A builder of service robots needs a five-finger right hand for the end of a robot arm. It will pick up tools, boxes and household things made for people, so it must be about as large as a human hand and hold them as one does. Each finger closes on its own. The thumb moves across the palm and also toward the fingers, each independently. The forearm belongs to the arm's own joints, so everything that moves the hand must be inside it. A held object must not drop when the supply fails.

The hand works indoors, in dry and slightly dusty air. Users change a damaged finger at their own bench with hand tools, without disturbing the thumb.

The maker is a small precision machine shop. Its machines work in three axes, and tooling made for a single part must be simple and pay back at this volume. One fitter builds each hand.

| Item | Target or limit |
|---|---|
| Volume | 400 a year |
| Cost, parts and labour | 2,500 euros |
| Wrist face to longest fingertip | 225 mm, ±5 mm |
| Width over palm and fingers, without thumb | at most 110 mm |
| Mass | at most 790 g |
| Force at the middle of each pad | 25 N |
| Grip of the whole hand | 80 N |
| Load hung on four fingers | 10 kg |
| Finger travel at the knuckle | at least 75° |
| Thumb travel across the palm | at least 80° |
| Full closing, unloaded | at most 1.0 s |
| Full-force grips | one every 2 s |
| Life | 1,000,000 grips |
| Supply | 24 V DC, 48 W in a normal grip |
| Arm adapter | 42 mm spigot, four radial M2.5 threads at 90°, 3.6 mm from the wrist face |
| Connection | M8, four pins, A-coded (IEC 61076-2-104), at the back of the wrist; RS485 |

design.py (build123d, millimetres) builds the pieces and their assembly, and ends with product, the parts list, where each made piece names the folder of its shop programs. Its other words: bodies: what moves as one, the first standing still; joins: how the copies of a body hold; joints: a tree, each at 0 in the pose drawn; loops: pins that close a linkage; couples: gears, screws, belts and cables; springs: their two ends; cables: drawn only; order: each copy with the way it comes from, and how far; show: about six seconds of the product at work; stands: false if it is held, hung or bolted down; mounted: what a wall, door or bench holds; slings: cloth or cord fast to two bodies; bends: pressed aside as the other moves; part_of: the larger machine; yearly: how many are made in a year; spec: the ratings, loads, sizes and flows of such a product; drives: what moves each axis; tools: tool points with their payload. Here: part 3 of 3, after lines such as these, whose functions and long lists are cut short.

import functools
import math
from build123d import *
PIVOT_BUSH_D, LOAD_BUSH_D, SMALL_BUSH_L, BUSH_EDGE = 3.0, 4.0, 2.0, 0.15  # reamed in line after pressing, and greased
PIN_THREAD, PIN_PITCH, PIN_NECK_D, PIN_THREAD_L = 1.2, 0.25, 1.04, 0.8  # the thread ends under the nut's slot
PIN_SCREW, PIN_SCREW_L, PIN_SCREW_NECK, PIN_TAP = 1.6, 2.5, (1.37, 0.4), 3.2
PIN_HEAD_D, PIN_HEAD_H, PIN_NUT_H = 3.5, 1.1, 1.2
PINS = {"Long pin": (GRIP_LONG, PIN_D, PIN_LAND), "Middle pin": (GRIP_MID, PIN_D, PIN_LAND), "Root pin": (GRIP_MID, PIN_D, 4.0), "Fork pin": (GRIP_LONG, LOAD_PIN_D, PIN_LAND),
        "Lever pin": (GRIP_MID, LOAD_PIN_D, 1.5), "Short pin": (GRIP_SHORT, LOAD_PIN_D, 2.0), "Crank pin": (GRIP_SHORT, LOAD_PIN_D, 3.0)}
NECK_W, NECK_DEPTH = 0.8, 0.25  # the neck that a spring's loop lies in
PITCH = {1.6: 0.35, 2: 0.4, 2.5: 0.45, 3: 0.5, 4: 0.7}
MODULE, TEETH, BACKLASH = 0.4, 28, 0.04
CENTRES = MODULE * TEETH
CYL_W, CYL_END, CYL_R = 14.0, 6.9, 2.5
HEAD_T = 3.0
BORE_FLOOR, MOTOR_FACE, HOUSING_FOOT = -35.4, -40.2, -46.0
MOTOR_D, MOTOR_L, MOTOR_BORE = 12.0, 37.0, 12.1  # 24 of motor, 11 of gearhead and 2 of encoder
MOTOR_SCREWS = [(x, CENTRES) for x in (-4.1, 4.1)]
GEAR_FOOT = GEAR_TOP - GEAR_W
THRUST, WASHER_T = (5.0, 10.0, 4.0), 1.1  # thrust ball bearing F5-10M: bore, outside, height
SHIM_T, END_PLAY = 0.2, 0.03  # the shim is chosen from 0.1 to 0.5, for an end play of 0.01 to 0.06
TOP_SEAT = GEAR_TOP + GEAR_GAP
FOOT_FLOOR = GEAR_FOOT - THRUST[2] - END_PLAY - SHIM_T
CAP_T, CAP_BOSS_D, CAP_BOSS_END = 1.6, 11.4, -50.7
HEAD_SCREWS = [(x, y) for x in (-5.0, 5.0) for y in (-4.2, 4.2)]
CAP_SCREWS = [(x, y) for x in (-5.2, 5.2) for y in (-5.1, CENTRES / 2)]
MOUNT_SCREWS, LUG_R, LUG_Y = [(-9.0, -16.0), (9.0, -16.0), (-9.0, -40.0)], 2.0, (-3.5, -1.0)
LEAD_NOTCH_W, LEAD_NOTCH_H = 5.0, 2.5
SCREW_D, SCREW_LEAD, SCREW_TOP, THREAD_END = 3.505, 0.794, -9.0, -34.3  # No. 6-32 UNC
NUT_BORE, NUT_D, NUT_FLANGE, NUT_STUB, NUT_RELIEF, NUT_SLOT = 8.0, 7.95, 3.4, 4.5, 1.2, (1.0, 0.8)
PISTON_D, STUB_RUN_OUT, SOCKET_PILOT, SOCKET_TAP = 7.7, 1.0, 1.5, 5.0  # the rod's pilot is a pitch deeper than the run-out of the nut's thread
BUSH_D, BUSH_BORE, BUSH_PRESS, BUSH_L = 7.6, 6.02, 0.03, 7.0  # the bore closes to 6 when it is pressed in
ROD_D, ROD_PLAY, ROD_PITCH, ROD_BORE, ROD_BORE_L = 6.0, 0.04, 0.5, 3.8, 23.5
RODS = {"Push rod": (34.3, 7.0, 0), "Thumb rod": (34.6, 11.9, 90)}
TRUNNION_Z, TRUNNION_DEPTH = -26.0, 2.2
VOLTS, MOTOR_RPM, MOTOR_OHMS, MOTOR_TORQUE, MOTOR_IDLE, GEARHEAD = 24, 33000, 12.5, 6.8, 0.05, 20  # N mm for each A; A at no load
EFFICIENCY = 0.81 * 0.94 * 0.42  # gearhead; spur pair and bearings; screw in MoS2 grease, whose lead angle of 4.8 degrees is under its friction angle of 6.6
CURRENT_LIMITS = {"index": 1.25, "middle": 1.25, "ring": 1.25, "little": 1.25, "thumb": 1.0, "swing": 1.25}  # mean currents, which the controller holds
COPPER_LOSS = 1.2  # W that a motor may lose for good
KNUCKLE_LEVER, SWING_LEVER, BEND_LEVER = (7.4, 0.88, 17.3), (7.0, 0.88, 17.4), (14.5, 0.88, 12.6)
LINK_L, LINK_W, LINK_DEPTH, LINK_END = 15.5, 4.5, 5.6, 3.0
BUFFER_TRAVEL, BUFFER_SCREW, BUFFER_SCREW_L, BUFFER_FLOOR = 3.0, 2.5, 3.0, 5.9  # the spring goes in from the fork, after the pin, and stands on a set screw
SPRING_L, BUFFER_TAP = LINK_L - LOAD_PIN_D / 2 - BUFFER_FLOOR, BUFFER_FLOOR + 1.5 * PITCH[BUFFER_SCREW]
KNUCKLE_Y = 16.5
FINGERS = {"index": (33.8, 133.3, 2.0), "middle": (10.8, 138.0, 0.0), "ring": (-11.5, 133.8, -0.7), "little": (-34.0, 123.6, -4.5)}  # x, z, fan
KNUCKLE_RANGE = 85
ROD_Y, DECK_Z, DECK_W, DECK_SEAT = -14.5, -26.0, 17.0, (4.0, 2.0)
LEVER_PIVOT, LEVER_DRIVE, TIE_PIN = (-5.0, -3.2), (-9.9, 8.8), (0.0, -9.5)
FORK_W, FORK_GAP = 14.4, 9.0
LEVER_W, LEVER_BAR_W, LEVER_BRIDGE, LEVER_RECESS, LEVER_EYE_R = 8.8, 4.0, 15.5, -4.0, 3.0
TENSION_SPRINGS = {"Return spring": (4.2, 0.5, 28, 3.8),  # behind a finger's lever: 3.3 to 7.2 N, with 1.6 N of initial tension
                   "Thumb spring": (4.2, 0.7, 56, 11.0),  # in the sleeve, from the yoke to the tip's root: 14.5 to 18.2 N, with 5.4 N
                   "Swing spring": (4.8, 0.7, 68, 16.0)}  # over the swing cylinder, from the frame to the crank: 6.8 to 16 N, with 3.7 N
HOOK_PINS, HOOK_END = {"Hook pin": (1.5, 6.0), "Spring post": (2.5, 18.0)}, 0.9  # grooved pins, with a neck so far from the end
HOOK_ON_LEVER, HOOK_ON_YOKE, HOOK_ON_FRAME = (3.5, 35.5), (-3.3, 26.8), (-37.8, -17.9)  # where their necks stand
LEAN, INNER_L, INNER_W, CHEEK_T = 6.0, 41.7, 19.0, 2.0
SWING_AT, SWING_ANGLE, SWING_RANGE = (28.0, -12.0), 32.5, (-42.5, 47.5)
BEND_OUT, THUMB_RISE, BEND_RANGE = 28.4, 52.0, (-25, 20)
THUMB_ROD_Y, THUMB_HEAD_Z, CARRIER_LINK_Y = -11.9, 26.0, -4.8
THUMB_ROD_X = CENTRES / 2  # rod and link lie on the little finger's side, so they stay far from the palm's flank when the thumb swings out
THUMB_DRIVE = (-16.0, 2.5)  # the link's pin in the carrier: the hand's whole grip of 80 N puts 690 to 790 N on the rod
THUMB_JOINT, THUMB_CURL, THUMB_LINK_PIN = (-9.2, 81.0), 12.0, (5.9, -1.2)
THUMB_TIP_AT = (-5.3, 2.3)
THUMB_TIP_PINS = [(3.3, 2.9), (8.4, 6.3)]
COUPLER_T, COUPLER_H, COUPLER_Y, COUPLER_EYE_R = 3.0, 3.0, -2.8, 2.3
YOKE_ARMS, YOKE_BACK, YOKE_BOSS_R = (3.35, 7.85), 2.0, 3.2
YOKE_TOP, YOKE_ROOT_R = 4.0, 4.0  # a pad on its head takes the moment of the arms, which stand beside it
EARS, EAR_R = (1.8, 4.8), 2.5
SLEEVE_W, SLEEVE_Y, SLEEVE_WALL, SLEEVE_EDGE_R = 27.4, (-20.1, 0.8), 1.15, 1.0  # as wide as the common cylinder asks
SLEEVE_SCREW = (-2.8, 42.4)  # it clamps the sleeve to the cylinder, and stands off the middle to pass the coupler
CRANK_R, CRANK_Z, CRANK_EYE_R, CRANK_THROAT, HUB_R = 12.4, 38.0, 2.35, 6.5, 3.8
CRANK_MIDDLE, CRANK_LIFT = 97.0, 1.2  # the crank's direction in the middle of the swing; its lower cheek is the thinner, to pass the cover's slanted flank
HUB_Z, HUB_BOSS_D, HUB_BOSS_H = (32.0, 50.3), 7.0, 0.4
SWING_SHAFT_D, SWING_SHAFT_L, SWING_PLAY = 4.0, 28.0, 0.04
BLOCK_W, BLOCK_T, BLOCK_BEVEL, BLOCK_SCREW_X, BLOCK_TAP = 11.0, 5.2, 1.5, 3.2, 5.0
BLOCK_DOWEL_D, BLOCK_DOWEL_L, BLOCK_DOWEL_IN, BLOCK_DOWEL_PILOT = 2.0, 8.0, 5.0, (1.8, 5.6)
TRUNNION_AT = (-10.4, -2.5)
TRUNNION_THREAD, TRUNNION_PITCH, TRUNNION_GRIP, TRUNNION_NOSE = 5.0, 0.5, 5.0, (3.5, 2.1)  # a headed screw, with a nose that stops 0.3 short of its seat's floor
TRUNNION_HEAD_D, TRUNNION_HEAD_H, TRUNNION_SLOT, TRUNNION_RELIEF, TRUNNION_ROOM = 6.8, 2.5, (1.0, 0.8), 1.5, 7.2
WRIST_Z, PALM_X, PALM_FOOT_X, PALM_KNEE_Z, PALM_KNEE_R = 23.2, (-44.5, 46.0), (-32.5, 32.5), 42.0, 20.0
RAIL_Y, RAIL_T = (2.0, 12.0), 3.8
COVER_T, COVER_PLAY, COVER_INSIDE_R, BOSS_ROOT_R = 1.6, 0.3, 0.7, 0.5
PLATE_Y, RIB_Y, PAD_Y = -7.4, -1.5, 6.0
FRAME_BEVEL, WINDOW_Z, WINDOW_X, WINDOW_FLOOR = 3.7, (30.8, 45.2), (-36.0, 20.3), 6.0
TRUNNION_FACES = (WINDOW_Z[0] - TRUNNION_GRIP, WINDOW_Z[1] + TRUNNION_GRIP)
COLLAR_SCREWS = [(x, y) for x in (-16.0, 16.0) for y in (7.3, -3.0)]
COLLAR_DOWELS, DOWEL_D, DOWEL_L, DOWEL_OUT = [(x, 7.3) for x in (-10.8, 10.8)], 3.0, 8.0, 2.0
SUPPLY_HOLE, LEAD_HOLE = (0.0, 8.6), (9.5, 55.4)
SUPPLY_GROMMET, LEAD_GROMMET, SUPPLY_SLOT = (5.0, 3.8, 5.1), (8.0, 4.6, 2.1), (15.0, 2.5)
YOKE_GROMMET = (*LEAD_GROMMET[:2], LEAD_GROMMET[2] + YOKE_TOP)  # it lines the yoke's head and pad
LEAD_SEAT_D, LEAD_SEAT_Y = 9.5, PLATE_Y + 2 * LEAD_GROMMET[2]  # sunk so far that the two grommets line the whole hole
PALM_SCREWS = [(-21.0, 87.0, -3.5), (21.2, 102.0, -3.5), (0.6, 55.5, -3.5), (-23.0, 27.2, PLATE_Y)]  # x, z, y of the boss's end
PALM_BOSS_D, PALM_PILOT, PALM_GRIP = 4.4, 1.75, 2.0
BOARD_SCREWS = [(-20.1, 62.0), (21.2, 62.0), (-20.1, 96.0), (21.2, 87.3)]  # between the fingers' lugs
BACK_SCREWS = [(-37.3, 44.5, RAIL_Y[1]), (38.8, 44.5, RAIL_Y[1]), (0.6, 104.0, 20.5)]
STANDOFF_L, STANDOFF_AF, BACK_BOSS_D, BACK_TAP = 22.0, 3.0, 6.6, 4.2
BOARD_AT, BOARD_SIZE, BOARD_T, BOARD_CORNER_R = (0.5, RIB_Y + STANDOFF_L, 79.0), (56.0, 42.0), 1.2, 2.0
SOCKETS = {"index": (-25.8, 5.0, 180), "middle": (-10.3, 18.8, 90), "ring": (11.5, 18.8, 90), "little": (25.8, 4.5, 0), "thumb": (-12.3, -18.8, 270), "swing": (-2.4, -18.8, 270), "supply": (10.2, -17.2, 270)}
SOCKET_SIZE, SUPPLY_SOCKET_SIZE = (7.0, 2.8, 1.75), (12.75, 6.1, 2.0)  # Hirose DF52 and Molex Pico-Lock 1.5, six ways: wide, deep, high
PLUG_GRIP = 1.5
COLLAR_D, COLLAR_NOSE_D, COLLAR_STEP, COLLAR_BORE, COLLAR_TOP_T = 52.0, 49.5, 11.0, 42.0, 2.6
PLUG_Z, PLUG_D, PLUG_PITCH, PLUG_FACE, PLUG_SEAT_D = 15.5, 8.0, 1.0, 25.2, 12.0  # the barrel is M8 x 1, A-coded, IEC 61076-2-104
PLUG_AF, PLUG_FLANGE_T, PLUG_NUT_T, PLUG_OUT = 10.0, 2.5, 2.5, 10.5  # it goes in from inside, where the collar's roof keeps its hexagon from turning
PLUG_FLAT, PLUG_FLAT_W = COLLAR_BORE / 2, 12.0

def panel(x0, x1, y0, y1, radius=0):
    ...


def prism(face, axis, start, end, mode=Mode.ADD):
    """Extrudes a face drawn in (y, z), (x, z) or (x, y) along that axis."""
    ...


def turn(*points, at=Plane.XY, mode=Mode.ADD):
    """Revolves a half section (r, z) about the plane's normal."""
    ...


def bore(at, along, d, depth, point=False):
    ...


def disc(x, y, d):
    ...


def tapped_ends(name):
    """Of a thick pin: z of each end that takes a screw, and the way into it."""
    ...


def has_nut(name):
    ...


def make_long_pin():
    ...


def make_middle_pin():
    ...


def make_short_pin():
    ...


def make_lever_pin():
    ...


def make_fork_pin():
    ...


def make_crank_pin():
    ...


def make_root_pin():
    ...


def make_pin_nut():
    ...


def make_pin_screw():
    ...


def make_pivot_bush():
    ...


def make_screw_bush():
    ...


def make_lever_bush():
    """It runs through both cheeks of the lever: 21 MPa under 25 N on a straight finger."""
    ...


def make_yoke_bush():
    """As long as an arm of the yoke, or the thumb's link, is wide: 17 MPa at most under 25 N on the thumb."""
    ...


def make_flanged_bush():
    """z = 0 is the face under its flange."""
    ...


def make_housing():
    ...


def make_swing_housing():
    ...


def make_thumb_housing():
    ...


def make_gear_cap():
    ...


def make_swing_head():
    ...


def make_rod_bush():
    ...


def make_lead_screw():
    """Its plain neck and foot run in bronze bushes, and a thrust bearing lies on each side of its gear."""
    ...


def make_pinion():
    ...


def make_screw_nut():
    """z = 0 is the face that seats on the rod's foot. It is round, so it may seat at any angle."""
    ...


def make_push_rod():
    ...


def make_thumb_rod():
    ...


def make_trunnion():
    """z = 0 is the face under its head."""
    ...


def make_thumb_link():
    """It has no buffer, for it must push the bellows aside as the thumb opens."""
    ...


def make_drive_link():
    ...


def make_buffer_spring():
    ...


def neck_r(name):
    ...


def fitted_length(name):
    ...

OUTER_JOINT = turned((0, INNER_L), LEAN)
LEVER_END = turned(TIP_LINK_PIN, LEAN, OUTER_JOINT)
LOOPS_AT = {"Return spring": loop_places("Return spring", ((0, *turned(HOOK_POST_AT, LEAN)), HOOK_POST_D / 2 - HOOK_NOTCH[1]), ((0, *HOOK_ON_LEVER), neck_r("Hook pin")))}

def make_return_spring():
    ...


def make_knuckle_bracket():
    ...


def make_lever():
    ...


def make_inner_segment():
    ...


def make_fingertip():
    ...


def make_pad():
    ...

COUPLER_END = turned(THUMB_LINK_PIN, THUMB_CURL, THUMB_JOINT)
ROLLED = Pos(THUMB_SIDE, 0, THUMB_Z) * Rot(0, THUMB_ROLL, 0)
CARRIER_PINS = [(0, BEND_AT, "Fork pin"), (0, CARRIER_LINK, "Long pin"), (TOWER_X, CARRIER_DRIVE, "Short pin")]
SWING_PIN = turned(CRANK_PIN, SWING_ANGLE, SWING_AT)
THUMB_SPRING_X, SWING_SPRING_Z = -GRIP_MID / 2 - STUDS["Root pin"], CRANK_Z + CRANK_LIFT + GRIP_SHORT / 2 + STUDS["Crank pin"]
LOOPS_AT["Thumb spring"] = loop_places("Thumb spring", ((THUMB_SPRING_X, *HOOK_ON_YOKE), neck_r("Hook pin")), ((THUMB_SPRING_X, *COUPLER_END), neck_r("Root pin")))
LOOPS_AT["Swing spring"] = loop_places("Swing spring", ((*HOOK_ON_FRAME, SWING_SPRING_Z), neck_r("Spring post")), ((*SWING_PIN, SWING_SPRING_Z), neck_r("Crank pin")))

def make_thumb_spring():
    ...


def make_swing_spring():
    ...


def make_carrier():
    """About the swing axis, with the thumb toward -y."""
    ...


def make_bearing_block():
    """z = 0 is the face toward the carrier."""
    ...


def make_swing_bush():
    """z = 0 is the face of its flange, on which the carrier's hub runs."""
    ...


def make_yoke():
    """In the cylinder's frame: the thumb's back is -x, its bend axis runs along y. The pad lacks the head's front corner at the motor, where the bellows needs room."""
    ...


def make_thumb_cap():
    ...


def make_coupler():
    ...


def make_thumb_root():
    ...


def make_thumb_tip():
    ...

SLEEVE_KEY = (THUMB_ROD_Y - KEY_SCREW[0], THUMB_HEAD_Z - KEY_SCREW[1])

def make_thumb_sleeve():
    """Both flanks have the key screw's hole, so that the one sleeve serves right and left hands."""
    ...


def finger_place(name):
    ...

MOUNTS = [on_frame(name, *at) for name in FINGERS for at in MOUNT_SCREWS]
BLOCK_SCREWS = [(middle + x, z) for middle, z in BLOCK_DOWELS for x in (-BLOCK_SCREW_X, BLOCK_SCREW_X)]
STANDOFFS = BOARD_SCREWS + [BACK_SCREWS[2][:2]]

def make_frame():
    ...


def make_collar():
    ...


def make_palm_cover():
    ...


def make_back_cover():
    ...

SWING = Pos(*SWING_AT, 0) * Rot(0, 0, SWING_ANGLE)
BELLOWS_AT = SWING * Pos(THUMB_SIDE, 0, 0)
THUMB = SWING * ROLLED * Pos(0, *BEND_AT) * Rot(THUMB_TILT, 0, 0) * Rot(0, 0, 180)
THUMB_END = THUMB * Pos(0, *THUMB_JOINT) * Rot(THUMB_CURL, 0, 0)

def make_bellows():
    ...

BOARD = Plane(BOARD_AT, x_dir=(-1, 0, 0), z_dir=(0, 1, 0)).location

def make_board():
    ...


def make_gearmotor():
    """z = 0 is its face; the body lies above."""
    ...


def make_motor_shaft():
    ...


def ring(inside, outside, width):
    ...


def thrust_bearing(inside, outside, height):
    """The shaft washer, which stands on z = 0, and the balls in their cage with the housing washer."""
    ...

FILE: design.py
def socket(top, across, depth):
    with BuildSketch(Plane.XY.offset(top)) as hexagon:
        RegularPolygon(across / 2, 6, major_radius=False)
    extrude(hexagon.sketch, amount=-depth, mode=Mode.SUBTRACT)


def cap_screw(d, length):
    head, key = {1.6: (3.0, 1.5), 2: (3.8, 1.5), 2.5: (4.5, 2), 3: (5.5, 2.5)}[d]
    with BuildPart() as screw:
        turn((0, d), (head / 2, d), (head / 2, 0), (d / 2, 0), (d / 2, -length), (0, -length))
        socket(d, key, 0.55 * d)
    return screw.part


def sunk_screw(d, length):
    head, key = {1.6: (3.15, 0.9)}[d]
    with BuildPart() as screw:
        turn((0, 0), (head / 2, 0), (d / 2, (d - head) / 2), (d / 2, -length), (0, -length))
        socket(0, key, 0.4 * d)
    return screw.part


def set_screw(d, length):
    with BuildPart() as screw:
        prism(disc(0, 0, d), "z", -length, 0)
        socket(0, {2: 0.9, 2.5: 1.3}[d], 1.1)
    return screw.part


def pan_screw(d, length, head, height):
    with BuildPart() as screw:
        turn((0, height), (0.3 * head, height), (head / 2, height / 2), (head / 2, 0), (d / 2, 0), (d / 2, -length), (0, -length))
    return screw.part


def dowel(d, length):
    with BuildPart() as pin:
        turn((0, 0), (d / 2 - 0.3, 0), (d / 2, 0.3), (d / 2, length - 0.3), (d / 2 - 0.3, length), (0, length))
    return pin.part


def hook_pin(name):
    """z = 0 is the middle of the neck that takes a spring's loop."""
    d, length = HOOK_PINS[name]
    half, neck, foot = d / 2, neck_r(name), HOOK_END - length
    with BuildPart() as pin:
        turn((0, foot), (half - 0.2, foot), (half, foot + 0.3), (half, -NECK_W / 2), (neck, -NECK_W / 2), (neck, NECK_W / 2), (half, NECK_W / 2), (half, HOOK_END), (0, HOOK_END))
    return pin.part


def hexagon(across, start, end, rotation=0):
    with BuildSketch(Plane.XY.offset(start)) as flats:
        RegularPolygon(across / 2, 6, major_radius=False, rotation=rotation)
    extrude(flats.sketch, amount=end - start)


def make_standoff():
    with BuildPart() as post:
        hexagon(STANDOFF_AF, 0, STANDOFF_L, 30)
        prism(disc(0, 0, 2), "z", -4, 0)
        bore((0, 0, STANDOFF_L), (0, 0, -1), 2, 6)
    return post.part


PLUG_END = PLUG_FACE - PLUG_FLAT + PLUG_OUT


def make_panel_plug():
    """z = 0 is the face of its flange, inside the collar; the M8 x 1 barrel stands out."""
    with BuildPart() as plug:
        hexagon(PLUG_AF, -PLUG_FLANGE_T, 0)
        turn((0, 0), (PLUG_D / 2, 0), (PLUG_D / 2, PLUG_END), (2.8, PLUG_END), (2.8, PLUG_END - 7), (0, PLUG_END - 7))
        for x, y in ((-1.7, -0.5), (1.7, -0.5), (-1.1, 1.45), (1.1, 1.45)):
            prism(disc(x, y, 1), "z", PLUG_END - 7, PLUG_END - 1)
    return plug.part


def make_plug_nut():
    with BuildPart() as nut:
        hexagon(PLUG_AF, 0, PLUG_NUT_T)
        Hole(PLUG_D / 2)
    return nut.part


def make_grommet(hole, inside, length):
    """z = 0 is the face that its flange lies on."""
    with BuildPart() as grommet:
        turn((inside / 2, -length), (hole / 2 + 0.05, -length), (hole / 2 + 0.05, 0), (hole / 2 + 0.7, 0), (hole / 2 + 0.7, 0.8), (inside / 2, 0.8))
    return grommet.part


def board_socket(width, depth, height):
    """On the board, with its mouth toward +x."""
    with BuildPart() as body:
        prism(panel(-depth / 2, depth / 2, -width / 2, width / 2), "z", 0, height)
        prism(panel(-1, depth, 0.5 - width / 2, width / 2 - 0.5), "z", 0.4, height - 0.4, Mode.SUBTRACT)
    return body.part


def lead_plug(width, depth, height):
    with BuildPart() as plug:
        prism(panel(-1, depth / 2, 0.49 - width / 2, width / 2 - 0.49), "z", 0.39, height - 0.39)
        prism(panel(depth / 2, depth / 2 + PLUG_GRIP, -width / 2, width / 2), "z", 0.2, height - 0.2)
    return plug.part


# ======== Where each copy stands, and what it moves with
PLACES, BODIES, JOINS, JOINTS, LOOPS, COUPLES, SPRINGS, DRIVES, TOOLS = {}, {"palm": []}, [], [], [], [], [], [], []
FLIP = Rot(180, 0, 0)


def stand(piece, place, body):
    PLACES.setdefault(piece, []).append(place)
    BODIES.setdefault(body, []).append(f"{piece}-{len(PLACES[piece])}")
    return BODIES[body][-1]


def point(place, *at):
    return [round(v, 4) for v in (place * Pos(*at)).position]


def way(place, *along):
    return [round(v, 6) for v in (place * Pos(*along)).position - place.position]


def facing(at, along):
    return Plane(at, z_dir=along).location


def put(copies, place, along, travel):
    return {"put": copies if isinstance(copies, list) else [copies], "from": way(place, *along), "travel": travel}


def hinge(name, on, moves, place, at, span=None):
    JOINTS.append({"name": name, "type": "hinge", "on": on, "moves": moves, "at": point(place, 0, *at), "axis": way(place, 1, 0, 0), **({"range": list(span)} if span else {})})


def close_loop(first, second, place, at):
    LOOPS.append({"between": [first, second], "at": point(place, 0, *at), "axis": way(place, 1, 0, 0)})


def pivot(piece, place, at, body, link, side=1):
    """A pin along x that is pressed into a link, with its head on that side, and its nut or screws: the steps that put them in."""
    grip, axis = PINS[piece][0], place * Pos(0, *at) * Rot(0, 90 * side, 0) * Rot(0, 0, 40 * len(JOINS))
    JOINS.append([pin := stand(piece, axis * Pos(0, 0, grip / 2), body), link, "press"])
    steps = [put(pin, axis, UP, grip + 8)]
    for z, inward in tapped_ends(piece) or [(-grip, 1)] * has_nut(piece):
        end = axis * Pos(0, 0, grip / 2 + z) * (FLIP if inward > 0 else Rot(0, 0, 70))
        steps.append(put(stand("Pin nut" if has_nut(piece) else "Pin screw", end, body), end, UP, 6))
    return steps


def pressed(piece, place, body, into, travel=5):
    """What is pressed into its seat along its own z: the step."""
    JOINS.append([copy := stand(piece, place, body), into, "press"])
    return put(copy, place, UP, travel)


def bushes(piece, place, at, width, body, link, sides=(-1, 1)):
    """A bush in each flank of a link."""
    return [pressed(piece, place * Pos(side * width / 2, *at) * Rot(0, 90 * side, 0), body, link, 10) for side in sides]


def hang(piece, place, first, second, across):
    """An extension spring between two bodies; its loops lie in the plane of that direction."""
    start, end = LOOPS_AT[piece]
    along, length = (end - start).normalized(), fitted_length(piece)
    at = place * Plane((start + end - along * length) / 2, x_dir=along.cross(Vector(across)).cross(along), z_dir=along).location
    spring = stand(piece, at, first)
    SPRINGS.append({"copy": spring, "from": [first, point(at, 0, 0, 0)], "to": [second, point(at, 0, 0, length)]})
    return spring


FRONT, BACK, UP, DOWN = (0, -1, 0), (0, 1, 0), (0, 0, 1), (0, 0, -1)


def cylinder(name, place, body, out, housing, cap, head, head_place, rod="Push rod", head_screw=("Screw M2x8", 0)):
    """One electric cylinder, with its rod's pin so far out: the steps that build it, and its copies by role."""
    at = lambda z, x=0, y=0: place * Pos(x, y, z)
    rod_body, screw_body, motor_body = (f"{name} {part}" for part in ("rod", "screw", "motor"))
    length, piston, tang_turn = RODS[rod]
    tooth, gap = Rot(0, 0, 90), Rot(0, 0, 90 + 180 / TEETH)
    c = {"housing": stand(housing, place, body), "cap": stand(cap, place, body), "head": stand(head, head_place, body), "bush": stand("Rod bush", place, body),
         "motor": stand("Gearmotor", at(MOTOR_FACE, y=CENTRES), body), "shaft": stand("Gearmotor shaft", at(MOTOR_FACE, y=CENTRES) * gap, motor_body),
         "pinion": stand("Pinion", at(0, y=CENTRES) * gap, motor_body), "screw": stand("Lead screw", place * tooth, screw_body),
         "nut": stand("Screw nut", at(out - length), rod_body), "rod": stand(rod, at(out - length) * Rot(0, 0, tang_turn), rod_body)}
    top, foot = ([stand("Thrust bearing race", on, body), stand("Thrust bearing washer", on, screw_body)] for on in (at(TOP_SEAT), at(GEAR_FOOT) * FLIP))
    motor_screws = [stand("Screw M1.6x4 sunk", at(TOP_SEAT, x, y) * FLIP, body) for x, y in MOTOR_SCREWS]
    cap_screws = [stand("Screw M1.6x5", at(HOUSING_FOOT - CAP_T, x, y) * FLIP, body) for x, y in CAP_SCREWS]
    head_screws = [stand(head_screw[0], at(-head_screw[1], x, y), body) for x, y in HEAD_SCREWS]
    JOINS.append([c["bush"], c["head"], "press"])
    axis, stops = way(place, 0, 0, 1), (BORE_FLOOR + NUT_FLANGE + length, length - piston - BUSH_L)
    JOINTS.extend([{"name": rod_body, "type": "slide", "on": body, "moves": rod_body, "at": point(place, 0, 0, 0), "axis": axis, "range": [round(stop - out, 2) for stop in stops]},
                   {"name": screw_body, "type": "hinge", "on": body, "moves": screw_body, "at": point(place, 0, 0, TOP_SEAT), "axis": axis},
                   {"name": motor_body, "type": "hinge", "on": body, "moves": motor_body, "at": point(place, 0, CENTRES, MOTOR_FACE), "axis": axis}])
    COUPLES.extend([{"follows": screw_body, "drive": rod_body, "ratio": -360 / SCREW_LEAD, "between": [c["screw"], c["nut"]]},
                    {"follows": motor_body, "drive": screw_body, "ratio": -1, "between": [c["pinion"], c["screw"]]}])
    cap_steps = [{"put": [c["cap"]]}, pressed("Screw bush", at(CAP_BOSS_END + SMALL_BUSH_L), body, c["cap"], 8), put(stand("Shim", at(FOOT_FLOOR), body), place, UP, 6), put(foot, place, UP, 6)]
    steps = [{"put": [c["housing"]]}, pressed("Screw bush", at(TOP_SEAT + THRUST[2]) * FLIP, body, c["housing"], 12),
             put([c["motor"], c["shaft"]], place, UP, 48), put(motor_screws, place, DOWN, 15), put(c["pinion"], place, DOWN, 8), put(top, place, DOWN, 12), put(c["screw"], place, DOWN, 40),
             {"group": f"{name} cap", "steps": cap_steps}, put(f"@{name} cap", place, DOWN, 8), put(cap_screws, place, DOWN, 14),
             {"group": f"{name} piston", "steps": [{"put": [c["rod"]]}, put(c["nut"], place, DOWN, 8)]}, put(f"@{name} piston", place, UP, 40),
             {"group": f"{name} head", "steps": [{"put": [c["head"]]}, put(c["bush"], place, DOWN, 10)]}, put(f"@{name} head", place, UP, 32), put(head_screws, place, UP, 40)]
    return steps, c


def drive(joint, name, parts, lever, span):
    """Rated where the rod's lever on the joint is least: a finger's when it is straight."""
    arm, passed, stroke = lever
    torque = lambda amps: round((amps - MOTOR_IDLE) * MOTOR_TORQUE * GEARHEAD * EFFICIENCY * math.tau / SCREW_LEAD * passed * arm / 1000, 2)
    speed = (span[1] - span[0]) / stroke * MOTOR_RPM / GEARHEAD / 60 * SCREW_LEAD
    DRIVES.append({"joint": joint, "by": [parts["motor"], parts["shaft"]], "rated": torque(math.sqrt(COPPER_LOSS / MOTOR_OHMS)), "peak": torque(CURRENT_LIMITS[name]), "speed": round(speed)})


def drive_link(name, piece, place, rod_pin, far_pin, far_body):
    """The link from a rod to what it draws: its place, its copy, and the steps that pin it to the rod."""
    link_at = place * Pos(0, *rod_pin) * Rot(math.degrees(math.atan2(rod_pin[0] - far_pin[0], far_pin[1] - rod_pin[1])), 0, 0)
    body = f"{name} link"
    link = stand(piece, link_at, body)
    hinge(body, f"{name} rod", body, place, rod_pin)
    close_loop(body, far_body, place, far_pin)
    return link_at, link, pivot("Short pin", link_at, (0, 0), body, link)


def rod_pin_at(rod_y, far_pin, side):
    """Where a link of its length meets the rod's line, below (-1) or above the far pin."""
    return rod_y, far_pin[1] + side * math.sqrt(LINK_L ** 2 - (far_pin[0] - rod_y) ** 2)


def buffer(body, link_at):
    spring = stand("Buffer spring", link_at * Pos(0, 0, BUFFER_FLOOR), body)
    SPRINGS.append({"copy": spring, "from": [body, point(link_at, 0, 0, BUFFER_FLOOR)], "to": [body, point(link_at, 0, 0, BUFFER_FLOOR + SPRING_L)]})
    return [put(spring, link_at, DOWN, 18), put(stand("Set screw M2.5x3", link_at * Pos(0, 0, BUFFER_FLOOR - BUFFER_SCREW_L) * FLIP, body), link_at, DOWN, 10)]


def return_spring(place, inner, lever):
    """It goes in through the segment's open foot, beside the post, and is hooked on."""
    spring = hang("Return spring", place, inner, lever, (1, 0, 0))
    return {"put": [spring], "path": [way(place, TENSION_SPRINGS["Return spring"][0], 0, 0), way(place * Rot(LEAN, 0, 0), 0, 0, -40)]}


def tip_with_pad(name, piece, place, body):
    tip, pad = stand(piece, place, body), stand("Pad", place, body)
    JOINS.append([pad, tip, "glue"])
    TOOLS.append({"on": pad, "at": point(place, 0, 0, 32), "payload_kg": 2.5})
    return {"group": f"{name} tip", "steps": [{"put": [tip]}, put(pad, place, FRONT, 12)]}, tip


LOWERED = (0, -2.1, -11.6)


def finger(name):
    place = finger_place(name)
    inner_at = place * Rot(LEAN, 0, 0)
    rod_pin = rod_pin_at(ROD_Y, LEVER_DRIVE, -1)
    inner, tip, lever = (f"{name} {part}" for part in ("inner", "tip", "lever"))
    hinge(f"{name} knuckle", "palm", inner, place, (0, 0), (0, KNUCKLE_RANGE))
    hinge(f"{name} outer", inner, tip, place, OUTER_JOINT, (0, 95))
    hinge(lever, "palm", lever, place, LEVER_PIVOT, (0, 90))
    close_loop(lever, tip, place, LEVER_END)
    steps, c = cylinder(name, place * Pos(0, ROD_Y, DECK_Z), "palm", rod_pin[1] - DECK_Z, "Cylinder housing", "Gear cap", "Knuckle bracket", place, head_screw=("Screw M2x6", DECK_SEAT[1]))
    drive(f"{name} knuckle", name, c, KNUCKLE_LEVER, (0, KNUCKLE_RANGE))
    steps += bushes("Flanged bush", place, (0, 0), FORK_W, "palm", c["head"]) + pivot("Middle pin", place, TIE_PIN, "palm", c["head"])

    # the lever, with its drive link and buffer
    link_at, link, to_rod = drive_link(name, "Drive link", place, rod_pin, LEVER_DRIVE, lever)
    bar = stand("Lever", place, lever)
    steps += [{"group": lever, "steps": [{"put": [bar]}, *bushes("Lever bush", place, LEVER_PIVOT, LEVER_W, lever, bar, sides=[1]), *bushes("Pivot bush", place, LEVER_END, LEVER_W, lever, bar),
                                         pressed("Hook pin", place * facing((0, *HOOK_ON_LEVER), BACK), lever, bar, 8),
                                         put(link, link_at, DOWN, 12), *pivot("Short pin", place, LEVER_DRIVE, lever, bar), *buffer(f"{name} link", link_at)]},
              put(f"@{lever}", place, UP, 25), *pivot("Lever pin", place, LEVER_PIVOT, "palm", c["head"]), *to_rod]

    # the segments; the inner one covers the pin of the lever's end, and is slid down the lever while that goes in
    segment, tip_at = stand("Inner segment", inner_at, inner), inner_at * Pos(0, 0, INNER_L)
    padded, fingertip = tip_with_pad(name, "Fingertip", tip_at, tip)
    padded["steps"] += bushes("Flanged bush", tip_at, (0, 0), FORK_W, tip, fingertip)
    lowered = {"aside": {segment: way(inner_at, *LOWERED)}}
    steps += [{"put": [segment], "path": [way(inner_at, 0, 1.4, 0), way(inner_at, 0, 0, 55)]}, padded, put(f"@{name} tip", inner_at, UP, 15),
              *(step | lowered for step in pivot("Middle pin", place, LEVER_END, tip, fingertip)),
              *pivot("Long pin", place, (0, 0), inner, segment), *pivot("Long pin", place, OUTER_JOINT, inner, segment), return_spring(place, inner, lever)]
    return {"group": name, "steps": steps}


WORLD = Location()
ORDER = [{"put": [stand("Frame", WORLD, "palm")]}, put([stand("Standoff", facing((x, RIB_Y, z), BACK), "palm") for x, z in STANDOFFS], WORLD, BACK, 30)]

# the carrier and the cylinder that swings it
SWING_AIM = math.degrees(math.atan2(SWING_PIN[1] - TRUNNION_AT[1], SWING_PIN[0] - TRUNNION_AT[0]))

SWING_CYLINDER = Pos(*TRUNNION_AT, CRANK_Z) * Rot(0, 0, SWING_AIM) * Plane((-TRUNNION_Z, 0, 0), x_dir=(0, 0, 1), z_dir=(1, 0, 0)).location
SWING_OUT = math.dist(SWING_PIN, TRUNNION_AT) + TRUNNION_Z
JOINTS.append({"name": "thumb swing", "type": "hinge", "on": "palm", "moves": "carrier", "at": [*SWING_AT, CRANK_Z], "axis": [0, 0, 1], "range": list(SWING_RANGE)})
hinge("swing cylinder", "palm", "swing cylinder", SWING_CYLINDER, (0, TRUNNION_Z), (-9, 9))
close_loop("swing rod", "carrier", SWING_CYLINDER, (0, SWING_OUT))
steps, SWINGER = cylinder("swing", SWING_CYLINDER, "swing cylinder", SWING_OUT, "Swing housing", "Gear cap", "Swing head", SWING_CYLINDER)
drive("thumb swing", "swing", SWINGER, SWING_LEVER, SWING_RANGE)
steps += [pressed("Screw bush", SWING_CYLINDER * facing((side * CYL_W / 2, 0, TRUNNION_Z), (side, 0, 0)), "swing cylinder", SWINGER["housing"]) for side in (-1, 1)]
carrier = stand("Carrier", SWING, "carrier")
steps += [{"group": "carrier", "steps": [{"put": [carrier]}, pressed("Swing shaft", Pos(*SWING_AT, (sum(HUB_Z) - SWING_SHAFT_L) / 2), "carrier", carrier, 30)]},
          put("@carrier", SWING_CYLINDER, (0, -0.5, 1), 20), *pivot("Crank pin", SWING_CYLINDER * Pos(CRANK_LIFT, 0, 0), (0, SWING_OUT), "carrier", carrier)]
for z, turn_over, side in ((HUB_Z[0], Rot(), -1), (HUB_Z[1], Rot(0, 180, 0), 1)):
    place = Pos(*SWING_AT, z) * turn_over
    block = stand("Bearing block", place, "palm")
    pin = stand(f"Dowel {BLOCK_DOWEL_D:g}x{BLOCK_DOWEL_L:g}", facing((SWING_AT[0], RAIL_Y[0] - BLOCK_DOWEL_IN, z + side * BLOCK_T / 2), BACK), "palm")
    steps += [{"group": block, "steps": [{"put": [block]}, put(pin, WORLD, BACK, 8), pressed("Swing bush", place * Pos(0, 0, -SWING_PLAY), "palm", block, 7)]}, put(f"@{block}", WORLD, (0, 0, side), 6)]
ORDER += [{"group": "thumb base", "steps": steps}, put("@thumb base", WORLD, FRONT, 30), put([stand("Screw M2.5x8", facing((x, PAD_Y, z), BACK), "palm") for x, z in BLOCK_SCREWS], WORLD, BACK, 20),
          *(put(stand("Trunnion", facing((*TRUNNION_AT, z), side), "palm"), WORLD, side, 8) for z, side in zip(TRUNNION_FACES, (DOWN, UP))),
          pressed("Spring post", facing((*HOOK_ON_FRAME, SWING_SPRING_Z), FRONT), "palm", "Frame-1", 10), put(hang("Swing spring", WORLD, "palm", "carrier", BACK), WORLD, FRONT, 25)]

# the wrist: the plug goes into the collar with its lead on
PLUG_AT = Plane((0, PLUG_FLAT, PLUG_Z), x_dir=(1, 0, 0), z_dir=BACK).location
ORDER += [*(pressed(f"Dowel {DOWEL_D:g}x{DOWEL_L:g}", facing((x, y, WRIST_Z - DOWEL_OUT + DOWEL_L), DOWN), "palm", "Frame-1", 10) for x, y in COLLAR_DOWELS),
          {"group": "wrist", "steps": [{"put": [stand("Collar", WORLD, "palm")]}, {"put": [stand("Panel plug", PLUG_AT, "palm")], "path": [[0, -18, 0], [0, 0, -25]]},
                                       put(stand("Plug nut", PLUG_AT * Pos(0, 0, PLUG_FACE - PLUG_FLAT), "palm"), WORLD, BACK, 12)]},
          put("@wrist", WORLD, DOWN, 10), put([stand("Screw M3x10", Pos(x, y, WRIST_Z - COLLAR_TOP_T) * FLIP, "palm") for x, y in COLLAR_SCREWS], WORLD, DOWN, 35),
          pressed("Supply grommet", Pos(*SUPPLY_HOLE, WINDOW_Z[0]), "palm", "Frame-1", 6), pressed("Supply grommet", Pos(*SUPPLY_HOLE, WRIST_Z - COLLAR_TOP_T) * FLIP, "palm", "Collar-1", 6)]

# the thumb
THUMB_CYLINDER = THUMB * Plane((THUMB_ROD_X, THUMB_ROD_Y, THUMB_HEAD_Z), x_dir=(0, -1, 0), z_dir=(0, 0, -1)).location
hinge("thumb bend", "carrier", "thumb", THUMB, (0, 0), BEND_RANGE)
hinge("thumb outer", "thumb", "thumb tip", THUMB, THUMB_JOINT, (-22, 18))
hinge("thumb coupler", "carrier", "thumb coupler", THUMB, (CARRIER_LINK_Y, 0), (-28, 23))
close_loop("thumb coupler", "thumb tip", THUMB, COUPLER_END)
THUMB_ROD_PIN = rod_pin_at(THUMB_ROD_Y, THUMB_DRIVE, 1)
steps, BENDER = cylinder("thumb", THUMB_CYLINDER, "thumb", THUMB_HEAD_Z - THUMB_ROD_PIN[1], "Thumb housing", "Thumb cap", "Yoke", THUMB_CYLINDER, rod="Thumb rod", head_screw=("Screw M2x12", -YOKE_TOP))
drive("thumb bend", "thumb", BENDER, BEND_LEVER, BEND_RANGE)
link_at, link, to_rod = drive_link("thumb", "Thumb link", THUMB * Pos(THUMB_ROD_X, 0, 0), THUMB_ROD_PIN, THUMB_DRIVE, "carrier")
root, coupler = stand("Thumb root", THUMB_END, "thumb tip"), stand("Coupler", THUMB * Plane.YZ.offset(-COUPLER_T / 2).location, "thumb coupler")
eyes = [step for at in ((CARRIER_LINK_Y, 0), COUPLER_END) for step in bushes("Pivot bush", THUMB, at, SMALL_BUSH_L, "thumb coupler", coupler, sides=[1])]
steps += [pressed("Yoke grommet", THUMB_CYLINDER * Pos(0, CENTRES, YOKE_TOP), "thumb", "Yoke-1", 8), pressed("Hook pin", THUMB * facing((THUMB_SPRING_X, *HOOK_ON_YOKE), (-1, 0, 0)), "thumb", "Yoke-1"),
          *bushes("Yoke bush", THUMB, (0, 0), 2 * YOKE_ARMS[1], "thumb", "Yoke-1"), *bushes("Pivot bush", THUMB, THUMB_JOINT, 2 * EARS[1], "thumb", "Thumb cap-1"),
          {"group": "thumb link", "steps": [{"put": [link]}, *bushes("Yoke bush", link_at, (0, LINK_L), LINK_W, "thumb link", link, sides=[1])]},
          put("@thumb link", link_at, UP, 10), *to_rod, put(root, THUMB, UP, 15), *pivot("Middle pin", THUMB_END, (0, 0), "thumb tip", root),
          {"group": "coupler", "steps": [{"put": [coupler]}, *eyes]}, put("@coupler", THUMB, BACK, 12), *pivot("Root pin", THUMB_END, THUMB_LINK_PIN, "thumb tip", root, -1),
          put(hang("Thumb spring", THUMB, "thumb", "thumb tip", BACK), THUMB, (-1, 0, 0), 8),
          put(stand("Thumb sleeve", THUMB, "thumb"), THUMB, UP, 70),
          put(stand("Set screw M2x4", THUMB * facing((SLEEVE_W / 2 - 0.3, *SLEEVE_KEY), (1, 0, 0)), "thumb"), THUMB, (1, 0, 0), 8),
          put(stand("Set screw M2x8", THUMB * facing((SLEEVE_SCREW[0], THUMB_ROD_Y + CYL_W / 2 + 8, SLEEVE_SCREW[1]), BACK), "thumb"), THUMB, BACK, 10)]
ORDER += [{"group": "thumb", "steps": steps}, put("@thumb", THUMB, UP, 25)]
for x, at, pin in CARRIER_PINS:
    ORDER += pivot(pin, SWING * ROLLED * Pos(x, 0, 0), at, "carrier", carrier)

# the thumb's two leads pass the frame, and only then the palm cover goes on, from the little finger's side
ORDER += [*(pressed("Lead grommet", facing((LEAD_HOLE[0], y, LEAD_HOLE[1]), side), "palm", "Frame-1") for y, side in ((PLATE_Y, FRONT), (LEAD_SEAT_Y, BACK))),
          {"put": [stand("Palm cover", WORLD, "palm")], "path": [[0, -23, 0], [-35, 0, 0], [0, -9, 0], [-70, 0, 0]]},
          put([stand("Tapping screw", facing((x, y + PALM_GRIP, z), BACK), "palm") for x, z, y in PALM_SCREWS], WORLD, BACK, 35), put(stand("Bellows", BELLOWS_AT, "palm"), THUMB, UP, 120)]
JOINS.extend(["Bellows-1", copy, "glue"] for copy in ("Palm cover-1", "Frame-1"))
THUMB_TIP = THUMB_END * Pos(0, *THUMB_TIP_AT)
ORDER += [tip_with_pad("thumb", "Thumb tip", THUMB_TIP, "thumb tip")[0], put("@thumb tip", THUMB_TIP, UP, 15)]
for at in THUMB_TIP_PINS:
    ORDER += pivot("Long pin", THUMB_TIP, at, "thumb tip", root)

# the four fingers go in from the back, and come out that way with the palm cover and the bellows left on
for name in FINGERS:
    ORDER += [finger(name), put(f"@{name}", WORLD, BACK, 45)]
ORDER.append(put([stand("Screw M2x6", facing((x, KNUCKLE_Y + ROD_Y + LUG_Y[1], z), BACK), "palm") for x, z in MOUNTS], WORLD, BACK, 30))

# the board, its plugs and the back
SOCKET_PLACES = {name: BOARD * Pos(x, y, BOARD_T) * Rot(0, 0, angle) for name, (x, y, angle) in SOCKETS.items()}
board, sockets = stand("Board", BOARD, "palm"), [stand("Supply socket" if name == "supply" else "Motor socket", place, "palm") for name, place in SOCKET_PLACES.items()]
JOINS.extend([copy, board, "solder"] for copy in sockets)
ORDER += [{"group": "board", "steps": [{"put": [board]}, put(sockets, WORLD, BACK, 5)]},
          put("@board", WORLD, BACK, 10), put([stand("Screw M2x5 pan", facing((x, BOARD_AT[1] + BOARD_T, z), BACK), "palm") for x, z in BOARD_SCREWS], WORLD, BACK, 10)]
for place, copy in zip(SOCKET_PLACES.values(), sockets):
    ORDER.append(put(plug := stand("Supply plug" if "Supply" in copy else "Motor plug", place, "palm"), place, (1, 0, 0), 5))
    JOINS.append([plug, copy, "press"])  # the contacts grip, and the housing locks
ORDER += [put(stand("Back cover", WORLD, "palm"), WORLD, BACK, 25), put([stand("Screw M2x5 pan", facing((x, y + COVER_T, z), BACK), "palm") for x, z, y in BACK_SCREWS], WORLD, BACK, 25)]


def via(body, place, at, along):
    return [body, point(place, *at), way(place, *along)]


def lead(name, *route, d=0.6, size=SOCKET_SIZE):
    return {"d": d, "finish": "black rubber", "through": [*route, via("palm", SOCKET_PLACES[name], (size[1] / 2 + PLUG_GRIP, 0, size[2] / 2), (-1, 0, 0))]}


def finger_lead(name, *route):
    return lead(name, via("palm", finger_place(name) * Pos(0, ROD_Y, DECK_Z), MOTOR_LEAD, BACK), *route)


def through_frame(side):
    return [via("palm", WORLD, (LEAD_HOLE[0] + side, y, LEAD_HOLE[1]), BACK) for y in (PLATE_Y - 1, RIB_Y)]


MOTOR_LEAD = (0, CENTRES + MOTOR_D / 2, -HEAD_T - LEAD_NOTCH_H / 2)
LEAD_Y = BOARD_AT[1] + BOARD_T + SOCKET_SIZE[2] / 2
CABLES = [
    finger_lead("index", via("palm", WORLD, (33, LEAD_Y, 98.5), DOWN), via("palm", WORLD, (33, LEAD_Y, 88), DOWN)),
    finger_lead("middle"),
    finger_lead("ring"),
    finger_lead("little", via("palm", WORLD, (-32, LEAD_Y, 87.5), DOWN)),
    lead("thumb", via("thumb", THUMB_CYLINDER, (0, CENTRES, MOTOR_FACE + MOTOR_L), UP), via("thumb", THUMB_CYLINDER, (0, CENTRES, YOKE_TOP + 2), UP),
         via("carrier", SWING, (12, -20, 62), (0.3, 1, 0)), via("carrier", SWING, (1, -8, 69), (0, 1, 0.2)),  # a slack loop, for the thumb swung out and wide open
         via("palm", WORLD, (25, -11.5, 59), (-1, 0, -0.2)), *through_frame(0.6), via("palm", WORLD, (12.5, 19, 52), BACK)),
    lead("swing", via("swing cylinder", SWING_CYLINDER, MOTOR_LEAD, BACK), via("swing cylinder", SWING_CYLINDER, (3, 20, -7), (0.7, 0, -0.7)), via("swing cylinder", SWING_CYLINDER, (13, 14.5, -7), (1, -0.7, 0)),
         *through_frame(-0.6), via("palm", WORLD, (3, 19, 52), BACK)),
    lead("supply", via("palm", WORLD, (0, PLUG_FLAT - PLUG_FLANGE_T, PLUG_Z), FRONT), via("palm", WORLD, (0, 15, PLUG_Z), FRONT), via("palm", WORLD, (*SUPPLY_HOLE, 24), UP), via("palm", WORLD, (*SUPPLY_HOLE, 31), UP), d=1.1,
         size=SUPPLY_SOCKET_SIZE),
]


def grip(index=0, middle=0, ring=0, little=0, swing=0, bend=0):
    return {"index knuckle": index, "middle knuckle": middle, "ring knuckle": ring, "little knuckle": little, "thumb swing": swing, "thumb bend": bend}


SHOW = [
    {"move": grip(swing=45, bend=-20), "seconds": 0.9},
    {"move": grip(*[KNUCKLE_RANGE] * 4, swing=45, bend=-20), "seconds": 0.9},
    {"move": grip(0, 0, KNUCKLE_RANGE, KNUCKLE_RANGE, swing=10, bend=-10), "seconds": 0.9},
    {"move": grip(30, swing=-22, bend=-5), "seconds": 0.9},
    {"move": grip(42, swing=-22, bend=15.5), "seconds": 0.6},
    {"move": grip(15, 25, swing=-32), "seconds": 0.5},
    {"move": grip(0, 42, swing=-42, bend=15), "seconds": 0.6},
    {"move": grip(), "seconds": 0.9},
]


def copies(piece, shape):
    return [place * shape for place in PLACES[piece]]


if __name__ == "__main__":
    thrust_washer, thrust_race = thrust_bearing(*THRUST)
    assembly = Compound(children=[
        *copies("Frame", make_frame()),  # Frame
        *copies("Collar", make_collar()),  # Collar
        *copies("Palm cover", make_palm_cover()),  # Palm cover
        *copies("Back cover", make_back_cover()),  # Back cover
        *copies("Bellows", make_bellows()),  # Bellows
        *copies("Board", make_board()),  # Board
        *copies("Cylinder housing", make_housing()),  # Cylinder housing
        *copies("Swing housing", make_swing_housing()),  # Swing housing
        *copies("Thumb housing", make_thumb_housing()),  # Thumb housing
        *copies("Swing head", make_swing_head()),  # Swing head
        *copies("Gear cap", make_gear_cap()),  # Gear cap
        *copies("Rod bush", make_rod_bush()),  # Rod bush
        *copies("Screw bush", make_screw_bush()),  # Screw bush
        *copies("Swing bush", make_swing_bush()),  # Swing bush
        *copies("Pivot bush", make_pivot_bush()),  # Pivot bush
        *copies("Flanged bush", make_flanged_bush()),  # Flanged bush
        *copies("Lever bush", make_lever_bush()),  # Lever bush
        *copies("Yoke bush", make_yoke_bush()),  # Yoke bush
        *copies("Trunnion", make_trunnion()),  # Trunnion
        *copies("Lead screw", make_lead_screw()),  # Lead screw
        *copies("Pinion", make_pinion()),  # Pinion
        *copies("Screw nut", make_screw_nut()),  # Screw nut
        *copies("Push rod", make_push_rod()),  # Push rod
        *copies("Thumb rod", make_thumb_rod()),  # Thumb rod
        *copies("Drive link", make_drive_link()),  # Drive link
        *copies("Thumb link", make_thumb_link()),  # Thumb link
        *copies("Buffer spring", make_buffer_spring()),  # Buffer spring
        *copies("Return spring", make_return_spring()),  # Return spring
        *copies("Thumb spring", make_thumb_spring()),  # Thumb spring
        *copies("Swing spring", make_swing_spring()),  # Swing spring
        *copies("Knuckle bracket", make_knuckle_bracket()),  # Knuckle bracket
        *copies("Lever", make_lever()),  # Lever
        *copies("Inner segment", make_inner_segment()),  # Inner segment
        *copies("Fingertip", make_fingertip()),  # Fingertip
        *copies("Pad", make_pad()),  # Pad
        *copies("Carrier", make_carrier()),  # Carrier
        *copies("Bearing block", make_bearing_block()),  # Bearing block
        *copies("Yoke", make_yoke()),  # Yoke
        *copies("Thumb cap", make_thumb_cap()),  # Thumb cap
        *copies("Coupler", make_coupler()),  # Coupler
        *copies("Thumb root", make_thumb_root()),  # Thumb root
        *copies("Thumb sleeve", make_thumb_sleeve()),  # Thumb sleeve
        *copies("Thumb tip", make_thumb_tip()),  # Thumb tip
        *copies("Long pin", make_long_pin()),  # Long pin
        *copies("Middle pin", make_middle_pin()),  # Middle pin
        *copies("Short pin", make_short_pin()),  # Short pin
        *copies("Lever pin", make_lever_pin()),  # Lever pin
        *copies("Fork pin", make_fork_pin()),  # Fork pin
        *copies("Crank pin", make_crank_pin()),  # Crank pin
        *copies("Root pin", make_root_pin()),  # Root pin
        *copies("Pin nut", make_pin_nut()),  # Pin nut
        *copies("Pin screw", make_pin_screw()),  # Pin screw
        *copies("Gearmotor", make_gearmotor()),  # Gearmotor
        *copies("Gearmotor shaft", make_motor_shaft()),  # Gearmotor shaft
        *copies("Thrust bearing washer", thrust_washer),  # Thrust bearing washer
        *copies("Thrust bearing race", thrust_race),  # Thrust bearing race
        *copies("Shim", ring(*THRUST[:2], SHIM_T)),  # Shim
        *copies("Hook pin", hook_pin("Hook pin")),  # Hook pin
        *copies("Spring post", hook_pin("Spring post")),  # Spring post
        *copies("Screw M1.6x4 sunk", sunk_screw(1.6, 4)),  # Screw M1.6x4 sunk
        *copies("Screw M1.6x5", cap_screw(1.6, 5)),  # Screw M1.6x5
        *copies("Screw M2x6", cap_screw(2, 6)),  # Screw M2x6
        *copies("Screw M2x8", cap_screw(2, 8)),  # Screw M2x8
        *copies("Screw M2x12", cap_screw(2, 12)),  # Screw M2x12
        *copies("Screw M2.5x8", cap_screw(2.5, 8)),  # Screw M2.5x8
        *copies("Screw M3x10", cap_screw(3, 10)),  # Screw M3x10
        *copies("Screw M2x5 pan", pan_screw(2, 5, 4, 1.6)),  # Screw M2x5 pan
        *copies("Tapping screw", pan_screw(2.2, 6.5, 4.2, 1.8)),  # Tapping screw
        *copies("Set screw M2x4", set_screw(2, 4)),  # Set screw M2x4
        *copies("Set screw M2x8", set_screw(2, 8)),  # Set screw M2x8
        *copies("Set screw M2.5x3", set_screw(BUFFER_SCREW, BUFFER_SCREW_L)),  # Set screw M2.5x3
        *copies("Dowel 2x8", dowel(2, 8)),  # Dowel 2x8
        *copies("Dowel 3x8", dowel(3, 8)),  # Dowel 3x8
        *copies("Swing shaft", dowel(SWING_SHAFT_D, SWING_SHAFT_L)),  # Swing shaft
        *copies("Standoff", make_standoff()),  # Standoff
        *copies("Panel plug", make_panel_plug()),  # Panel plug
        *copies("Plug nut", make_plug_nut()),  # Plug nut
        *copies("Lead grommet", make_grommet(*LEAD_GROMMET)),  # Lead grommet
        *copies("Yoke grommet", make_grommet(*YOKE_GROMMET)),  # Yoke grommet
        *copies("Supply grommet", make_grommet(*SUPPLY_GROMMET)),  # Supply grommet
        *copies("Motor socket", board_socket(*SOCKET_SIZE)),  # Motor socket
        *copies("Motor plug", lead_plug(*SOCKET_SIZE)),  # Motor plug
        *copies("Supply socket", board_socket(*SUPPLY_SOCKET_SIZE)),  # Supply socket
        *copies("Supply plug", lead_plug(*SUPPLY_SOCKET_SIZE)),  # Supply plug
    ])


def made(folder, material, finish, *threads):
    return {"folder": folder, "material": material, "finish": finish, **({"threads": list(threads)} if threads else {})}


def thread(male, d, pitch, start, end, x=0):
    return {"male": male, "d": d, "pitch": pitch, "from": [x, 0, start], "to": [x, 0, end]}


def pin_threads(name):
    end = -PINS[name][0]
    return [thread(True, PIN_THREAD, PIN_PITCH, end - PIN_THREAD_L, end)] * has_nut(name) + [thread(False, PIN_SCREW, PITCH[PIN_SCREW], z, z + inward * PIN_TAP) for z, inward in tapped_ends(name)]


ALU, ALU_HARD, STAINLESS, STEEL, BRONZE = "aluminium 6061-T6", "aluminium 7075-T6", "stainless steel 303", "alloy steel 42CrMo4", "phosphor bronze"
PIN_STEEL, CASE_STEEL = "stainless steel 420", "case-hardening steel 16MnCr5"
BLACK, DARK, GREY, SILVER = "#161618 anodised", "#2c2c2f anodised", "#3c3c3f anodised", "aluminium"
GEARMOTOR = (f"coreless DC gear motor {MOTOR_D:g} x {MOTOR_L:g}, {VOLTS} V, {MOTOR_OHMS} ohm, 1.5 A peak, {MOTOR_TORQUE} mN m/A, {MOTOR_RPM} rpm, "
             f"all-steel head {GEARHEAD}:1 for 200 mN m intermittent at that speed, with magnetic encoder")

product = {
    "name": "Five-finger robot hand",
    "yearly": 400,
    "pieces": {
        "Frame": made("frame", ALU_HARD, DARK),
        "Collar": made("collar", ALU_HARD, GREY),
        "Palm cover": made("palm_cover", "PC-ABS", "#1c1c1d plastic"),
        "Back cover": made("back_cover", "PC-ABS", "#141415 plastic"),
        "Bellows": made("bellows", "rubber CR", "black rubber"),
        "Board": {"folder": "board", "material": "FR4"},
        "Cylinder housing": made("housing", ALU, BLACK),
        "Swing housing": made("swing_housing", ALU, BLACK),
        "Thumb housing": made("thumb_housing", ALU, BLACK),
        "Swing head": made("swing_head", ALU, BLACK),
        "Gear cap": made("gear_cap", ALU, BLACK),
        **{name: made(name.lower().replace(" ", "_"), BRONZE, "bronze") for name in ("Rod bush", "Screw bush", "Swing bush", "Pivot bush", "Flanged bush", "Lever bush", "Yoke bush")},
        "Trunnion": made("trunnion", STEEL, "blackened steel", thread(True, TRUNNION_THREAD, TRUNNION_PITCH, -TRUNNION_GRIP, -TRUNNION_RELIEF)),
        "Lead screw": made("lead_screw", STEEL, "blackened steel", thread(True, SCREW_D, SCREW_LEAD, THREAD_END, SCREW_TOP)),
        "Pinion": made("pinion", STEEL, "blackened steel"),
        "Screw nut": made("screw_nut", BRONZE, "bronze", thread(False, SCREW_D, SCREW_LEAD, NUT_RELIEF - NUT_FLANGE, NUT_STUB), thread(True, ROD_D, ROD_PITCH, STUB_RUN_OUT, NUT_STUB)),
        **{name: made(name.lower().replace(" ", "_"), CASE_STEEL, "chrome", thread(False, ROD_D, ROD_PITCH, SOCKET_PILOT, SOCKET_TAP)) for name in RODS},
        "Drive link": made("drive_link", CASE_STEEL, "nickel"),
        "Thumb link": made("thumb_link", STEEL, "nickel"),

        **{name: made(name.lower().replace(" ", "_"), "spring steel", "steel") for name in ("Buffer spring", *TENSION_SPRINGS)},
        "Knuckle bracket": made("knuckle_bracket", ALU_HARD, DARK),
        "Lever": made("lever", ALU_HARD, DARK),
        "Inner segment": made("inner_segment", ALU, BLACK),
        "Fingertip": made("fingertip", ALU, SILVER),
        "Pad": made("pad", "rubber NBR", "black rubber"),
        "Carrier": made("carrier", ALU_HARD, BLACK),
        "Bearing block": made("bearing_block", ALU, BLACK),
        "Yoke": made("yoke", ALU_HARD, BLACK),
        "Thumb cap": made("thumb_cap", ALU_HARD, SILVER),
        "Coupler": made("coupler", STEEL, "nickel"),
        "Thumb root": made("thumb_root", ALU, SILVER),
        "Thumb sleeve": made("thumb_sleeve", ALU, BLACK),
        "Thumb tip": made("thumb_tip", ALU, SILVER),
        **{name: made(name.lower().replace(" ", "_"), PIN_STEEL, "stainless steel", *pin_threads(name)) for name in PINS},
        "Pin screw": made("pin_screw", "stainless steel 304", "stainless steel", thread(True, PIN_SCREW, PITCH[PIN_SCREW], -PIN_SCREW_L, -PIN_SCREW_NECK[1])),
        "Pin nut": made("pin_nut", "stainless steel 304", "stainless steel", thread(False, PIN_THREAD, PIN_PITCH, 0, PIN_NUT_H)),
        "Gearmotor": {"bought": GEARMOTOR, "finish": "steel", "grams": 22, "threads": [thread(False, 1.6, PITCH[1.6], 0, 3.2, x) for x, _ in MOTOR_SCREWS]},
        "Gearmotor shaft": {"bought": GEARMOTOR, "finish": "steel", "grams": 0.45},
        **{f"Thrust bearing {part}": {"bought": "thrust ball bearing F5-10M, 5 x 10 x 4, 830 N static", "material": "bearing steel 100Cr6", "finish": "steel", "grams": grams} for part, grams in (("washer", 0.45), ("race", 0.8))},
        "Shim": {"bought": f"shim ring DIN 988 5 x 10 x {SHIM_T}", "material": "spring steel", "finish": "steel"},
        **{name: {"bought": f"grooved pin with a neck for a spring's loop, {d:g} x {length:g}", "material": STAINLESS, "finish": "stainless steel"} for name, (d, length) in HOOK_PINS.items()},
        **{f"Screw {size}": {"bought": f"ISO4762 {size}"} for size in ("M1.6x5", "M2x6", "M2x8", "M2x12", "M2.5x8", "M3x10")},
        "Screw M1.6x4 sunk": {"bought": "countersunk socket screw M1.6 x 4", "material": "stainless steel 304", "finish": "stainless steel", "threads": [thread(True, 1.6, PITCH[1.6], -4, -0.8)]},
        "Screw M2x5 pan": {"bought": "ISO7045 M2x5"},
        "Tapping screw": {"bought": "TAPPING 2.2x6.5"},
        **{f"Set screw {size}": {"bought": f"ISO4026 {size}"} for size in ("M2x4", "M2x8", "M2.5x3")},
        **{f"Dowel {size}": {"bought": f"ISO2338 {size}"} for size in ("2x8", "3x8")},
        "Swing shaft": {"bought": f"hardened dowel pin ISO 8734 {SWING_SHAFT_D:g} x {SWING_SHAFT_L:g}", "material": "bearing steel 100Cr6", "finish": "steel"},
        "Standoff": {"bought": f"hexagon standoff M2 x {STANDOFF_L:g}, {STANDOFF_AF:g} across flats, male and female", "material": ALU, "finish": SILVER, "threads": [thread(True, 2, PITCH[2], -4, 0), thread(False, 2, PITCH[2], STANDOFF_L - 6, STANDOFF_L)]},
        "Panel plug": {"bought": "M8 panel plug for rear mounting, 4 pins, A-coded, 30 V 4 A", "material": "brass", "finish": "nickel", "grams": 5, "threads": [thread(True, PLUG_D, PLUG_PITCH, 0, PLUG_END)]},
        "Plug nut": {"bought": "panel nut M8 x 1, 10 across flats", "material": "brass", "finish": "nickel", "threads": [thread(False, PLUG_D, PLUG_PITCH, 0, PLUG_NUT_T)]},
        **{name: {"bought": f"slit push-in silicone cable grommet for a {hole:g} mm hole, {length:.0f} long", "material": "silicone", "finish": "black rubber", "grams": 0.1}
           for name, (hole, _, length) in (("Lead grommet", LEAD_GROMMET), ("Yoke grommet", YOKE_GROMMET), ("Supply grommet", SUPPLY_GROMMET))},
        "Motor socket": {"bought": "board socket Hirose DF52-6S-0.8H, 6 ways, 1.5 A a way", "material": "PA6", "finish": "white plastic", "grams": 0.1},
        "Motor plug": {"bought": "keyed plug Hirose DF52-6P-0.8C, 6 ways, 1.5 A a way", "material": "PA6", "finish": "white plastic", "grams": 0.05},
        "Supply socket": {"bought": "board socket Molex Pico-Lock 504050-0691, 6 ways, 3 A a way", "material": "PA6", "finish": "black plastic", "grams": 0.3},
        "Supply plug": {"bought": "keyed plug Molex Pico-Lock 504051-0601, 6 ways, 3 A a way", "material": "PA6", "finish": "black plastic", "grams": 0.1},
    },
    "bodies": BODIES,
    # pin nuts, pin screws, screw nuts, set screws and all screws in metal are set with medium thread-locker, which is not listed
    # lead screws, gears, bearings, bushes and all pivots are greased with lithium grease with MoS2
    "joins": JOINS,
    "joints": JOINTS,
    "loops": LOOPS,
    "couples": COUPLES,
    "springs": SPRINGS,
    # the bellows' flange is primed and bonded to the palm cover, and to the frame's rail where the cover is open; its cuff only grips the sleeve, and is drawn against the sleeve's rim
    "slings": [["Bellows-1", "palm", "thumb"]],
    # toward the ends of the swing, the round cheeks of the carrier's fork lead the bellows' knee round; the heads of its pins lie flush in them
    "bends": [["Bellows-1", "Carrier-1"]],
    # speeds are at no load. "rated" is what a motor gives for good; "peak" is the squeeze that sets a grip, after which the screw holds with the motor off.
    # A squeeze ends when the encoder stands, after some 0.1 s and 2 J, so the full grip can be set every 1.6 s
    "drives": DRIVES,
    "tools": TOOLS,
    # 24 V DC comes from the host by the M8 plug and the supply lead; on the board follow a 4 A fuse, a diode that blows it if the poles are swapped,
    # and a flat clamp that keeps surges under the bridges' 35 V; all capacitors on that rail are 50 V ceramics.
    # 24 V feeds six bridges, one for each motor. The controller holds each mean current by 100 kHz PWM (0.3 A of ripple) and the bridge's current mirror, keeps their sum under 4 A,
    # and lowers a finger's current as its lever grows, to keep its tip force under 27 N, and the sum of the four under the hand's grip of 80 N, which is what the thumb bears.
    # Each bridge trips by itself 0.2 A above that current, at a level that the controller sets, so that no motor sees its 1.5 A.
    # The controller holds each motor's mean copper loss to 1.2 W, which the housings pass to the frame, the collar and the arm; a thermistor watches the room,
    # and a watchdog chip resets the controller after 0.1 s without a sign of life, which turns all bridges off; the programming jig holds it off by two pads.
    # 3.3 V, 0.6 A from the step-down converter feeds the controller, the watchdog, the RS485 transceiver and the six encoders, each of which has a counter of its own.
    # When the 24 V fails, the controller stops the motors and stores the counts on the reservoir's charge, so the hand need not open and home after a stop.
    # Each motor's flat six-core lead, 0.6 x 3.6, carries its two motor wires and its encoder's supply and two tracks to the socket of its name.
    # The RS485 pair passes a TVS array (SM712, +12 V and -7 V) right behind the supply socket, before it reaches the transceiver
    # There is no brake, for the screws lock themselves, and no stop button: the host cuts the 24 V.
    "cables": CABLES,
    "order": ORDER,
    "show": SHOW,
    "stands": False,
    "mounted": ["Collar-1"],
    "part_of": "robot arm",
    # 2 A is the usual peak of a grip, not a lasting draw; 25 N at each fingertip, and 10 kg on four fingers as a hook
    "spec": {"grams": 790, "size": [None, None, 225], "volts": VOLTS, "watts": 48,
             "loads": [{"on": tool["on"], "newtons": 25, "at": tool["at"], "way": way(place, 0, 1, 0)} for tool, place in zip(TOOLS, PLACES["Pad"])]},
}
